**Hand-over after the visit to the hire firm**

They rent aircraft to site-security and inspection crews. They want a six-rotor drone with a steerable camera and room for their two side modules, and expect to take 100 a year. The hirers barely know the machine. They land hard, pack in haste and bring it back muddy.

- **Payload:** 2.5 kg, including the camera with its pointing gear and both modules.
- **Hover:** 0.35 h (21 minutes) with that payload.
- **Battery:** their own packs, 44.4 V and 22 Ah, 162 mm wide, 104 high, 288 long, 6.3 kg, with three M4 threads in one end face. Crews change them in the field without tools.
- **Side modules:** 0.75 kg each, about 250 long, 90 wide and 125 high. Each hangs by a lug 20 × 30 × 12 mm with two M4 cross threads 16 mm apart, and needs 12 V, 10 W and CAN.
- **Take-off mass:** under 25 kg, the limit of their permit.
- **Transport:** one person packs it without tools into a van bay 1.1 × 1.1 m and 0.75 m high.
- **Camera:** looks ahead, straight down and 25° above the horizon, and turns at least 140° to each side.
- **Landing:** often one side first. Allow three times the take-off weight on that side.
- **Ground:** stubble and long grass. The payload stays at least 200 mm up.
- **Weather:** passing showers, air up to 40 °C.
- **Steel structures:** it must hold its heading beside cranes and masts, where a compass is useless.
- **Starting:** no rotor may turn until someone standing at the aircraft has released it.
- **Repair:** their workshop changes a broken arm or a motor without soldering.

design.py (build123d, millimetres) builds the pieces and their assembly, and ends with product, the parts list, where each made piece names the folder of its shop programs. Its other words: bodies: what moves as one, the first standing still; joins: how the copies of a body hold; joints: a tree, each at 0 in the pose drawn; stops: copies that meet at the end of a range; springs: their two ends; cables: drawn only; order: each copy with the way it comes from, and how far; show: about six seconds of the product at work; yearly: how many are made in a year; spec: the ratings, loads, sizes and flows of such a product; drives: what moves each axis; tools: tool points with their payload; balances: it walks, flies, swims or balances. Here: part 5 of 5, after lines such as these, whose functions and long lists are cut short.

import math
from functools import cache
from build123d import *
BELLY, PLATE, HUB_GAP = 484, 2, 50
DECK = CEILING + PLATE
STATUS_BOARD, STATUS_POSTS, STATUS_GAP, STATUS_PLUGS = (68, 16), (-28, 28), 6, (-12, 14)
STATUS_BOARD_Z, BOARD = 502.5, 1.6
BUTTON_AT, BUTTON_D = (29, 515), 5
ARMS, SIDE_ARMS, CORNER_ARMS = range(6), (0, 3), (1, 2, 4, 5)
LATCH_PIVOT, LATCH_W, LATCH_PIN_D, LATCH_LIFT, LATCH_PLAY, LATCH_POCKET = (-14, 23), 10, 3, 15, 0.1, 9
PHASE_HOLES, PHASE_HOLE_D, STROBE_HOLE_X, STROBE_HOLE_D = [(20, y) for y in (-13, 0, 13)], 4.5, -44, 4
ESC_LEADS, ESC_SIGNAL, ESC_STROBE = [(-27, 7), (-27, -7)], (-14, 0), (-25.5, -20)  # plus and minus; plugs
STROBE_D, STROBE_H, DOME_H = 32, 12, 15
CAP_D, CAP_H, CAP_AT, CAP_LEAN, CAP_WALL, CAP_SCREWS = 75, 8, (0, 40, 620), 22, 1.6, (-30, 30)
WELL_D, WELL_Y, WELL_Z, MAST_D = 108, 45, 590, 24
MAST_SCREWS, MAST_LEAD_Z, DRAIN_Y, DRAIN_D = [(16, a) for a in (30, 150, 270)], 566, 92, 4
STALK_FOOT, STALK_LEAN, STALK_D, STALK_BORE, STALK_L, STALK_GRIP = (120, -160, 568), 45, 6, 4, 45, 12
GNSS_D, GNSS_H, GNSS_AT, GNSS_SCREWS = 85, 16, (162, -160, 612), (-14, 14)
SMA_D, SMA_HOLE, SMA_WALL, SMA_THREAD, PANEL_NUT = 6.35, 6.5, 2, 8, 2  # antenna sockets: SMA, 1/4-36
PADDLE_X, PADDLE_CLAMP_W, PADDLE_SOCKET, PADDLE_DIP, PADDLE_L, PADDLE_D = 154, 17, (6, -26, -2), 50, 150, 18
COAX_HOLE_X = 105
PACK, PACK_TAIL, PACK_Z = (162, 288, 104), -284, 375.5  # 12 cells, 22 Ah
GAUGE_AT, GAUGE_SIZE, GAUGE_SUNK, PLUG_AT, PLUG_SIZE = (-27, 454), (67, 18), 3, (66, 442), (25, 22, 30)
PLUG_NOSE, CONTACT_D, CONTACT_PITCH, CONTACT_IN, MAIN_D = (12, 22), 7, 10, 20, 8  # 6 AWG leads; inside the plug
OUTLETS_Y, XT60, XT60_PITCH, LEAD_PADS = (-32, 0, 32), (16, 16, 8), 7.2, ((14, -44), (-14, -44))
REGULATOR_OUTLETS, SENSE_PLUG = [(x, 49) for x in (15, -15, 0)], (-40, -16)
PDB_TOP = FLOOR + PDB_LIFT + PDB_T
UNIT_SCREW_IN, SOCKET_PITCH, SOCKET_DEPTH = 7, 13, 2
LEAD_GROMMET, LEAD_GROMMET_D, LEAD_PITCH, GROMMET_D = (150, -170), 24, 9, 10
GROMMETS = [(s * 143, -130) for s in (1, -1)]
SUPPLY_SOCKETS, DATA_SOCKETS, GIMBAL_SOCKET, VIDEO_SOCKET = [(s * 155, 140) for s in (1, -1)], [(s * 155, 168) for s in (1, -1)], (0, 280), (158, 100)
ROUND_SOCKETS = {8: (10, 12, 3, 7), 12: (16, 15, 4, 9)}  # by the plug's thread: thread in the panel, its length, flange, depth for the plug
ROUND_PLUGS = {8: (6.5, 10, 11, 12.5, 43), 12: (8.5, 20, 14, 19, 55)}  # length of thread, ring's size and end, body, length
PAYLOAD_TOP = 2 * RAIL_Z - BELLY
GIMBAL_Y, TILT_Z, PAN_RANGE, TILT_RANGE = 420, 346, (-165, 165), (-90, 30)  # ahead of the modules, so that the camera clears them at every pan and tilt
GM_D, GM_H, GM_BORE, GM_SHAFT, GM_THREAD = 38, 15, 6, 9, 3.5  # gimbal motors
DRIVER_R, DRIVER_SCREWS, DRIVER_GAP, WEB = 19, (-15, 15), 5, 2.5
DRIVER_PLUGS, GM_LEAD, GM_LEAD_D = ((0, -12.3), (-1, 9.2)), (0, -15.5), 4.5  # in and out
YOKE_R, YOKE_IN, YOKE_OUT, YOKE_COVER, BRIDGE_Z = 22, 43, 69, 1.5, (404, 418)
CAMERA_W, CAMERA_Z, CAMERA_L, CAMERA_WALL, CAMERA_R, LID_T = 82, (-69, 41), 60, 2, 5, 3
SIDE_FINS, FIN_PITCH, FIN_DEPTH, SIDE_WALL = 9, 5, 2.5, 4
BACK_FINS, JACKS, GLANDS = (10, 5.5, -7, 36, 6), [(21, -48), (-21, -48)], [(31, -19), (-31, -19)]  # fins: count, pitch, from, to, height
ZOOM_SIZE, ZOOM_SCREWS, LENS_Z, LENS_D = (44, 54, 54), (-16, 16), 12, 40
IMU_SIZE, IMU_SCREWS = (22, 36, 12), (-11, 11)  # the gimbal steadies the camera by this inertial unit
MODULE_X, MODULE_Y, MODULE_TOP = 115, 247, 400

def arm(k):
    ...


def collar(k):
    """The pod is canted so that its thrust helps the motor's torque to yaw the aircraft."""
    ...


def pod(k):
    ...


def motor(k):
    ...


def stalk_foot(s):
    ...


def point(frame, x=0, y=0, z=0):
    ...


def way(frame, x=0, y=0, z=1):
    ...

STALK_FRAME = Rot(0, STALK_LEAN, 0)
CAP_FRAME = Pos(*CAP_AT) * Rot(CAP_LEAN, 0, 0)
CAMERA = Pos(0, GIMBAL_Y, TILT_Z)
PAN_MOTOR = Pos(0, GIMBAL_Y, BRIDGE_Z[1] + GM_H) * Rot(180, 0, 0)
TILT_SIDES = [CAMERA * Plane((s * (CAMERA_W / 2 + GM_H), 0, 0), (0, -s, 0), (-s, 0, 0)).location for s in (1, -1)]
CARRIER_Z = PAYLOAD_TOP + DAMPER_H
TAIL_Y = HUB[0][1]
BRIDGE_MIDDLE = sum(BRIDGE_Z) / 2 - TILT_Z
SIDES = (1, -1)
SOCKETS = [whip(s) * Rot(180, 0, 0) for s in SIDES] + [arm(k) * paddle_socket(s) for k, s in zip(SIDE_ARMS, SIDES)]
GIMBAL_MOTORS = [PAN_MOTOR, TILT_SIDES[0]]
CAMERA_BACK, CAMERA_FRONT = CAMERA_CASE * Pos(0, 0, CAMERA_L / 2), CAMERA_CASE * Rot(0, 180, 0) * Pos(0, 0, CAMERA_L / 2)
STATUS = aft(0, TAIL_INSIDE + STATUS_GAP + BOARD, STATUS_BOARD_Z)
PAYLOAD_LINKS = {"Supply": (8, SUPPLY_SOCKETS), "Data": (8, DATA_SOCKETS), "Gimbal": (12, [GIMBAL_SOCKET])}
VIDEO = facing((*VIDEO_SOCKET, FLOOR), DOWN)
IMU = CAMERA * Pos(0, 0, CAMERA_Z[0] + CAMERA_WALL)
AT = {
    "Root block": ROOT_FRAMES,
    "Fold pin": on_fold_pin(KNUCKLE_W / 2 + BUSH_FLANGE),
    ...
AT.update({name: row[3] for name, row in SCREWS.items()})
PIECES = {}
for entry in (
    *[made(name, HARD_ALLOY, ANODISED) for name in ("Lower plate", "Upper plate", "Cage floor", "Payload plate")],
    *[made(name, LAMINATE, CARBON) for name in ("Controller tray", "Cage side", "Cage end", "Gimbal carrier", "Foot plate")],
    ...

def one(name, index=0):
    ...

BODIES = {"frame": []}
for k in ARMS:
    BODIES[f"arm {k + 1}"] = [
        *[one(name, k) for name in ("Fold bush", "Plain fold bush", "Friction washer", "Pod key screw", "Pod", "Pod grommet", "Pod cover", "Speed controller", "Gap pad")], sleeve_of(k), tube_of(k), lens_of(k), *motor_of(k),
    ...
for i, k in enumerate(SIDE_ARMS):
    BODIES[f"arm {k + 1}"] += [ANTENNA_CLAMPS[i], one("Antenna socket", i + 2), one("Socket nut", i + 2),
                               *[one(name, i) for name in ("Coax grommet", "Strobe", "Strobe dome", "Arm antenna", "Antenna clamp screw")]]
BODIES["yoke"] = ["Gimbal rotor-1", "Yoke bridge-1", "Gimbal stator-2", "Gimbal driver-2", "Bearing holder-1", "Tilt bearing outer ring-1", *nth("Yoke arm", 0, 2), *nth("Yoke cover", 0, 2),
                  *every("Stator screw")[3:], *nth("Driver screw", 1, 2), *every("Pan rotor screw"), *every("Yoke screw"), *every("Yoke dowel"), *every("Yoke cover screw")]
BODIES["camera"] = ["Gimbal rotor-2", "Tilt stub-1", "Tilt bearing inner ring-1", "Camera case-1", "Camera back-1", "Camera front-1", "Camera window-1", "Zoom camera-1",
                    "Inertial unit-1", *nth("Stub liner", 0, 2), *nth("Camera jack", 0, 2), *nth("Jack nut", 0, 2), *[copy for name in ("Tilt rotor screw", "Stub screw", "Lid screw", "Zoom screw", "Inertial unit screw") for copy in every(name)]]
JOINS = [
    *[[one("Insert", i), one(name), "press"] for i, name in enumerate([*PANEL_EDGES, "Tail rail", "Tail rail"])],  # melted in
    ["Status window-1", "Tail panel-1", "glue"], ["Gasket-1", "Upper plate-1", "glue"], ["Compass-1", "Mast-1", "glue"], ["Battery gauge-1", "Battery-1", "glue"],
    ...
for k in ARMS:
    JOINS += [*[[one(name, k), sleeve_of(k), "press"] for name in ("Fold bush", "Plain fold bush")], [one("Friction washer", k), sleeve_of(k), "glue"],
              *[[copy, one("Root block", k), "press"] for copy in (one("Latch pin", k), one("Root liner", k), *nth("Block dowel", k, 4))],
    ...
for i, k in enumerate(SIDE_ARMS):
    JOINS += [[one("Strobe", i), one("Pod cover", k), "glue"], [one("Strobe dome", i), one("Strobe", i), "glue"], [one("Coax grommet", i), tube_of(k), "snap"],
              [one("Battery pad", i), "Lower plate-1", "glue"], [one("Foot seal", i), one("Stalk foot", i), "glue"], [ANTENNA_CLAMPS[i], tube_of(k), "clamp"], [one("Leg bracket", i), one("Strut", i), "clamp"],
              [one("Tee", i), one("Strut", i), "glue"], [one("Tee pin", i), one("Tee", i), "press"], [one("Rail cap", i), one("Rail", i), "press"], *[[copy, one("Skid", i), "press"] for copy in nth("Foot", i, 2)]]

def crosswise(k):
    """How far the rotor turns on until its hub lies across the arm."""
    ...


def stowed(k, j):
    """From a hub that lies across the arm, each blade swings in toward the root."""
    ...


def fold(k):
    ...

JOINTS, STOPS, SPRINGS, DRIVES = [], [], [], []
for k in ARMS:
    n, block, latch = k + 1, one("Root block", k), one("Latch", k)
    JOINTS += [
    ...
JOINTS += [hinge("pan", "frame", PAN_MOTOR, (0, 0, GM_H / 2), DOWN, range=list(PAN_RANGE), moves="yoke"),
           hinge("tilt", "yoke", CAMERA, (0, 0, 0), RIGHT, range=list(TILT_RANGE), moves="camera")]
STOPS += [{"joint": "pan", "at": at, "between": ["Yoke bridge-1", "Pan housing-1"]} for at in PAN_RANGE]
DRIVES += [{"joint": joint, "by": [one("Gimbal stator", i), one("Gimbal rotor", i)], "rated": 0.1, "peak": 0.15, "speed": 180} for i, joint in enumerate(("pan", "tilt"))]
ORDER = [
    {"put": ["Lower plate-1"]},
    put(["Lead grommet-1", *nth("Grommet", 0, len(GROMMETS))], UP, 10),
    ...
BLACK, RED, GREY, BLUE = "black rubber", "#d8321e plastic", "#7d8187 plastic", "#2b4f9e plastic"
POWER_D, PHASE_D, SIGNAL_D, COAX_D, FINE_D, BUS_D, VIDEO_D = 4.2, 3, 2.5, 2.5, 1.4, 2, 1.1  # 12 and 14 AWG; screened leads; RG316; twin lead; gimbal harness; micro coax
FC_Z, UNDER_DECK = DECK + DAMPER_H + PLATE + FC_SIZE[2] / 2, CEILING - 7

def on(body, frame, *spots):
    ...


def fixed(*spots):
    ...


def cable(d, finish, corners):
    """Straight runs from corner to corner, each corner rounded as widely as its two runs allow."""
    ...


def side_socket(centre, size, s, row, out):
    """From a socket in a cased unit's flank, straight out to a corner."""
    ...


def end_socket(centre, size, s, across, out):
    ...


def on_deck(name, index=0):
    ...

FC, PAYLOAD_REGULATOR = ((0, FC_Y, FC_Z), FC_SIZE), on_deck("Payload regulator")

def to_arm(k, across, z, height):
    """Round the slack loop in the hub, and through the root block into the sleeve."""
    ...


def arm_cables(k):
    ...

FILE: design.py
def belly_link(name, index, inside):
    """The two ends of a payload connector: the socket's pins in the hub, or the plug's mouth under it."""
    size, spots = PAYLOAD_LINKS[name]
    end = BELLY + ROUND_SOCKETS[size][1] if inside else AT[f"{name} plug"][index].position.Z - ROUND_PLUGS[size][4]
    return fixed((*spots[index], end), (*spots[index], end + (16 if inside else -16)))


def side_cables(i, s):
    k, radio, logic = SIDE_ARMS[i], on_deck("Radio", i), on_deck("Logic regulator", i)
    body, (wx, wy), stalk = f"arm {k + 1}", GROMMETS[i], stalk_foot(s) * STALK_FRAME
    service_loop = fixed((s * 52, -165.5, 546), (s * 52, -232, 543), (s * 86, -232, 543), (s * 86, -205, 543), (s * 66, -205, 543), (s * 66, -160, 543))  # the canopy lifts until its plugs are reached
    return [
        cable(FINE_D, BLACK, on(body, pod(k), (ESC_STROBE[0], ESC_STROBE[1] + 3, 6), (ESC_STROBE[0], -11.5, 6), (-27, -9, 0.3), (-32, 0, 0.3)) + on(body, collar(k), (STROBE_HOLE_X - 0.8, 0, 0.5), (STROBE_HOLE_X - 0.8, 0, -17))
              + on(body, pod(k), (-28, 0, -17), (-STROBE_D / 2, 0, -11))),
        cable(COAX_D, BLACK, side_socket(*radio, s, -2, 22) + fixed((s * 138, 114, 523)) + to_arm(k, -s * 4, 4, 523)[1:]
              + on(body, arm(k), (COAX_HOLE_X - 10, s * 4, 3), (COAX_HOLE_X, -s * 5, 0), (COAX_HOLE_X, -s * 26, 0), (PADDLE_X - 22, -s * 26, 20)) + on(body, SOCKETS[2 + i], (0, 0, -22), (0, 0, -7))),
        cable(COAX_D, BLACK, side_socket(*radio, s, -1, 38) + fixed((wx, 127, 506), (wx, wy, 506), (wx, wy, 468)) + on("frame", SOCKETS[i], (0, 0, -20), (0, 0, -7))),
        cable(2, BLACK, side_socket(*on_deck("Satellite receiver"), s, 0.5, 0)[:1] + service_loop + on("frame", stalk, (0, 0, -34), (0, 0, (GNSS_AT[2] - STALK_FOOT[2]) * math.sqrt(2)))),
        cable(SIGNAL_D, GREY, side_socket(*FC, s, 2, 30) + fixed((s * 58, 40, 560)) + end_socket(*radio, -1, -s * 12, 25)[::-1]),
        cable(SIGNAL_D, RED, side_socket(*logic, s, -1, 22) + end_socket(*radio, 1, 0, 20)[::-1]),
        cable(SIGNAL_D, RED, end_socket(*logic, -1, 0, 15) + fixed((s * 38, 110, 556), (s * 32, 30, FC_Z)) + end_socket(*FC, 1, s * 13, 18)[::-1]),
        cable(SIGNAL_D, RED, end_socket(*PAYLOAD_REGULATOR, -1, s * 9, 22) + fixed((s * 20, 160, 506), (s * 120, 140, 512)) + belly_link("Supply", i, True)[::-1]),
        cable(SIGNAL_D, GREY, side_socket(*FC, s, 1.85, 40) + fixed((s * 64, 20, 531), (s * 110, 168, 531)) + belly_link("Data", i, True)[::-1]),
        cable(SIGNAL_D, RED, belly_link("Supply", i, False) + fixed((s * 174, 170, 360), (s * 156, 200, 332), (s * 156, MODULE_Y - 22, 298), (s * (MODULE_X + 26), MODULE_Y - 12, 298))),
        cable(3.5, BLACK, belly_link("Data", i, False) + fixed((s * 160, 196, 384), (s * 146, MODULE_Y - 17, 388), (s * (MODULE_X + 25), MODULE_Y - 5, 388))),
        cable(3, BLACK, on("camera", CAMERA_BACK, (*JACKS[i], LID_T + 11), (*JACKS[i], LID_T + 22), (*GLANDS[i], LID_T + 22), (*GLANDS[i], LID_T))),
    ]


def battery_lead(pole, pad):
    x, y, z = PLUG_AT[0] + CONTACT_D / 2, PACK_TAIL - PLUG_SIZE[1] / 2, PLUG_AT[1] + pole * CONTACT_PITCH / 2
    gx, gy, top = LEAD_GROMMET[0] + pole * LEAD_PITCH / 2, LEAD_GROMMET[1], PDB_TOP + MAIN_D / 2
    return cable(MAIN_D, BLACK, fixed((x, y, z), (x + 10, y, z), (128 + pole * 4.5, y, z), (142 + pole * 4.5, y, 364), (gx, gy, 364), (gx, gy, BELLY), (gx, gy, 511), (104, gy + pole * 5, 511),
                                      (pad[0] + 20, -112 + pole * 6, 511), (pad[0], -82, top), (*pad, top)))


def regulator_lead(outlet, regulator, across):
    x, y = outlet
    return cable(3.5, RED, fixed((x, y, PDB_TOP + 9), (x, y, 524), (x or 10, DRAIN_Y, 524), (x * 1.3, 150, 524), (x * 1.3, 176, regulator[0][2])) + end_socket(*regulator, -1, across, 16)[::-1])


def gimbal_cables():
    """Supply and CAN run from plug to plug: belly, pan driver, tilt driver, inertial unit, camera."""
    level = -DRIVER_GAP - BOARD - 1.2
    (_, inlet), (aside, outlet), (gx, gy) = *DRIVER_PLUGS, GIMBAL_SOCKET
    beside, inside, imu_z, imu_x = (BUS_D + VIDEO_D) / 2 + 0.1, GM_H + SIDE_WALL, IMU_SIZE[2] / 2, IMU_SIZE[0] / 2 - SOCKET_DEPTH
    zoom_bottom, pan_z = CAMERA_Z[1] - CAMERA_WALL - ZOOM_SIZE[2], BRIDGE_Z[1] + GM_H - level
    pins = lambda x: [(body, at + Vector(x, 0, 0)) for body, at in belly_link("Gimbal", 0, True)[::-1]]
    return [
        cable(SIGNAL_D, RED, end_socket(*PAYLOAD_REGULATOR, 1, 0, 30) + fixed((1.5, 302, 520)) + pins(1.5)),
        cable(SIGNAL_D, GREY, end_socket(*FC, 1, 6, 16) + fixed((24, 22, FC_Z), (22, 100, 552), (10, 130, UNDER_DECK), (-1.5, 240, 520)) + pins(-1.5)),
        cable(3, BLACK, belly_link("Gimbal", 0, False) + fixed((gx, gy + 30, 412), (gx, gy + 45, pan_z)) + on("frame", PAN_MOTOR, (0, 4 - inlet, level))),
        cable(BUS_D, BLACK, on("frame", PAN_MOTOR, (aside, 3.5 - outlet, level), (1, 0, level), (1, 0, 0)) + on("yoke", CAMERA, (1, 0, BRIDGE_MIDDLE + 12), (1, 0, BRIDGE_MIDDLE - 1))
              + on("yoke", TILT_SIDES[0], (0, BRIDGE_MIDDLE - 1, level), (0, 4 - inlet, level))),
        cable(BUS_D, BLACK, on("yoke", TILT_SIDES[0], (aside, 3.5 - outlet, level), (0, 0, level), (0, 0, 0)) + on("camera", TILT_SIDES[0], (0, 0, inside), (0, 0, inside + 8))
              + on("camera", IMU, (29, 0, imu_z), (imu_x, 0, imu_z))),
        cable(BUS_D, BLACK, on("camera", IMU, (-imu_x, 0, imu_z), (-24, 0, imu_z), (-24, 0, 26)) + on("camera", CAMERA, (-6, 0, zoom_bottom - 12), (-6, 0, zoom_bottom))),
        cable(VIDEO_D, BLUE, on("camera", TILT_SIDES[1], (0, 0, GM_H + (CAMERA_W - ZOOM_SIZE[0]) / 2), (0, 0, inside + 1)) + on("yoke", TILT_SIDES[1], (0, 0, -1), (0, 0, level), (0, BRIDGE_MIDDLE - 1, level))
              + on("yoke", CAMERA, (1 - beside, 0, BRIDGE_MIDDLE - 1), (1 - beside, 0, BRIDGE_MIDDLE + 12))
              + fixed((1 - beside, GIMBAL_Y, CARRIER_Z - 8), (1 - beside, GIMBAL_Y, 460), (80, 340, 466), (80, 130, 446), (VIDEO_SOCKET[0] - 25, VIDEO_SOCKET[1], 446))
              + on("frame", VIDEO, (0, 0, 36), (0, 0, PLATE + PANEL_NUT + 18))),
        cable(COAX_D, BLUE, on("frame", VIDEO, (0, 0, -7), (0, 0, -24)) + fixed((156, 153, 522), (140, 153, DECK + 10)) + side_socket(*on_deck("Radio"), 1, 1, 0)[:1]),
        *[cable(0.9, BLACK, on(body, at, (2 * x, GM_LEAD[1], -DRIVER_GAP), (x, GM_LEAD[1], GM_THREAD - 1))) for body, at in zip(("frame", "yoke"), GIMBAL_MOTORS) for x in (-1, 0, 1)],
        *[cable(2, BLACK, on("camera", CAMERA_BACK, (*spot, LID_T), (*spot, -12), (spot[0] * 0.6, spot[1] - 6, -20), (spot[0] * 0.5, zoom_bottom, -22))) for spot in GLANDS],
    ]


# Rails:
#   44.4 V  from the battery (fuse and switch inside) through its plug and two 6 AWG leads to the distribution board: about 50 A in the hover, 325 A for seconds.
#           Each arm's XT60 outlet has a 70 A fuse and feeds a speed controller by two 12 AWG leads: 26 A rated, 54 A peak. Three outlets with 5 A fuses feed the regulators.
#   5 V     from two logic regulators, 5 A each, either of which carries the flight controller, and through it receiver, compass and status board.
#   12 V    from each logic regulator, 1 A, for the radio on its side. Each speed controller makes its own 12 V for gates, lamps and strobe.
#   12 V    from the payload regulator, 8 A, through fused outlets and the belly's sockets: 0.8 A for each side module, 3.4 A at most for gimbal and camera.
# Drives and inputs:
#   rotor motors   the speed controller in the pod, three plugged phase leads; commanded over the arm's signal lead; no encoder (winding voltages), no brake;
#                  it limits the current to 55 A by its shunt, and lowers it as its thermistor warms
#   pan and tilt   a gimbal driver with its angle sensor behind each motor, and the inertial unit in the camera; supply and CAN pass both hollow shafts; the camera levels roll electronically
#   side modules   CAN from the flight controller, through the belly's data sockets
#   safety button  through the status board to the flight controller, which gives the speed controllers no signal until it is pressed; they stop without one
#   current, volts the distribution board's shunts and divider, by the sense lead;  antennas: coax to the radios and the satellite receiver
#   video          a micro coax from the camera, through tilt stub, pan shaft and the belly's video socket, to the right radio
# Each arm's leads run in a braided sleeve that slides in the root liner, and ties hold the looms to webs and standoffs; they are drawn bare, and a lead of several cores as one
CABLES = [
    *[battery_lead(pole, pad) for pole, pad in zip(SIDES, LEAD_PADS)],
    *[lead for k in ARMS for lead in arm_cables(k)],
    *[lead for i, s in enumerate(SIDES) for lead in side_cables(i, s)],
    *[regulator_lead(*lead) for lead in zip(REGULATOR_OUTLETS, (on_deck("Logic regulator", 0), on_deck("Logic regulator", 1), PAYLOAD_REGULATOR), (-5, 5, 0))],
    *gimbal_cables(),
    cable(SIGNAL_D, GREY, fixed((*SENSE_PLUG, PDB_TOP + 4), (*SENSE_PLUG, 520), (-80, -78, 520), (-80, -78, FC_Z)) + side_socket(*FC, -1, -2, 0)[:1]),
    cable(SIGNAL_D, GREY, end_socket(*FC, -1, 0, 20) + end_socket(*on_deck("Satellite receiver"), 1, 0, 14)[::-1]),
    cable(SIGNAL_D, GREY, on("frame", CAP_FRAME, (0, 2, -CAP_H)) + fixed((0, WELL_Y + 2, FC_Z + 12), (0, WELL_Y + 2, FC_Z)) + end_socket(*FC, 1, 0, 20)[:1]),
    *[cable(2, finish, side_socket(*FC, 1, row, 40) + fixed((78 + d, -100, 528), (20 + d, -170, 520)) + on("frame", STATUS, *[(STATUS_PLUGS[0] + d, 0, z) for z in (-40, -4)]))
      for row, d, finish in ((-1.85, 1.2, RED), (-2.15, -1.2, GREY))],
    *[cable(FINE_D, finish, fixed(*[(BUTTON_AT[0] + d, TAIL_Y + y, BUTTON_AT[1]) for y in (11, 30)]) + on("frame", STATUS, *[(STATUS_PLUGS[1] + d, 0, z) for z in (-21, -4)]))
      for d, finish in ((0.8, BLUE), (-0.8, BLACK))],
]


# ================================================================ the product
def spun_up(turns):
    return {f"rotor {k + 1}": 360 * turns + crosswise(k) for k in ARMS}


def on_arms(joint, value):
    return {f"{joint} {k + 1}": value(k) for k in ARMS}


def on_blades(value):
    return {f"blade {k + 1}{letter}": value(k, j) for k in ARMS for j, letter in enumerate("ab")}


product = {
    "name": "Hexacopter with camera gimbal",
    "yearly": 100,
    "pieces": PIECES, "bodies": BODIES, "joins": JOINS, "joints": JOINTS, "stops": STOPS, "springs": SPRINGS, "drives": DRIVES, "cables": CABLES, "order": ORDER,
    "balances": True,
    "tools": [{"on": "Payload plate-1", "at": [0, GIMBAL_Y, PAYLOAD_TOP], "payload_kg": 2.5}],  # the camera and side modules as drawn are this payload
    "show": [
        {"move": {**spun_up(2), "pan": 90}, "seconds": 0.8, "steady": True},
        {"move": {**spun_up(3), "tilt": -60}, "seconds": 0.5, "steady": True},
        {"move": {**spun_up(7), "pan": -135}, "seconds": 1.4, "steady": True},
        {"move": {**spun_up(9), "pan": 0, "tilt": -90}, "seconds": 0.9, "steady": True},
        {"move": {**spun_up(10), "tilt": 0}, "seconds": 0.7},
        {"move": on_arms("latch", lambda k: LATCH_LIFT) | on_blades(stowed), "seconds": 0.4},
        {"move": on_arms("arm", fold), "seconds": 0.9},
        {"move": on_arms("arm", lambda k: 0), "seconds": 0.8},
        {"move": on_arms("latch", lambda k: 0) | on_blades(lambda k, j: 0), "seconds": 0.4},
    ],
    "spec": {
        "grams": 17000,
        "volts": 44.4, "run_hours": 0.35,  # the canopy sheds rain, but the belly is open: no IP rating
        "loads": [{"on": one("Motor base", k), "newtons": 106, "way": way(motor(k)), "at": point(motor(k))} for k in (0, 1)],  # full thrust; the two plates take an arm's moment as a pull and a push
    },
}
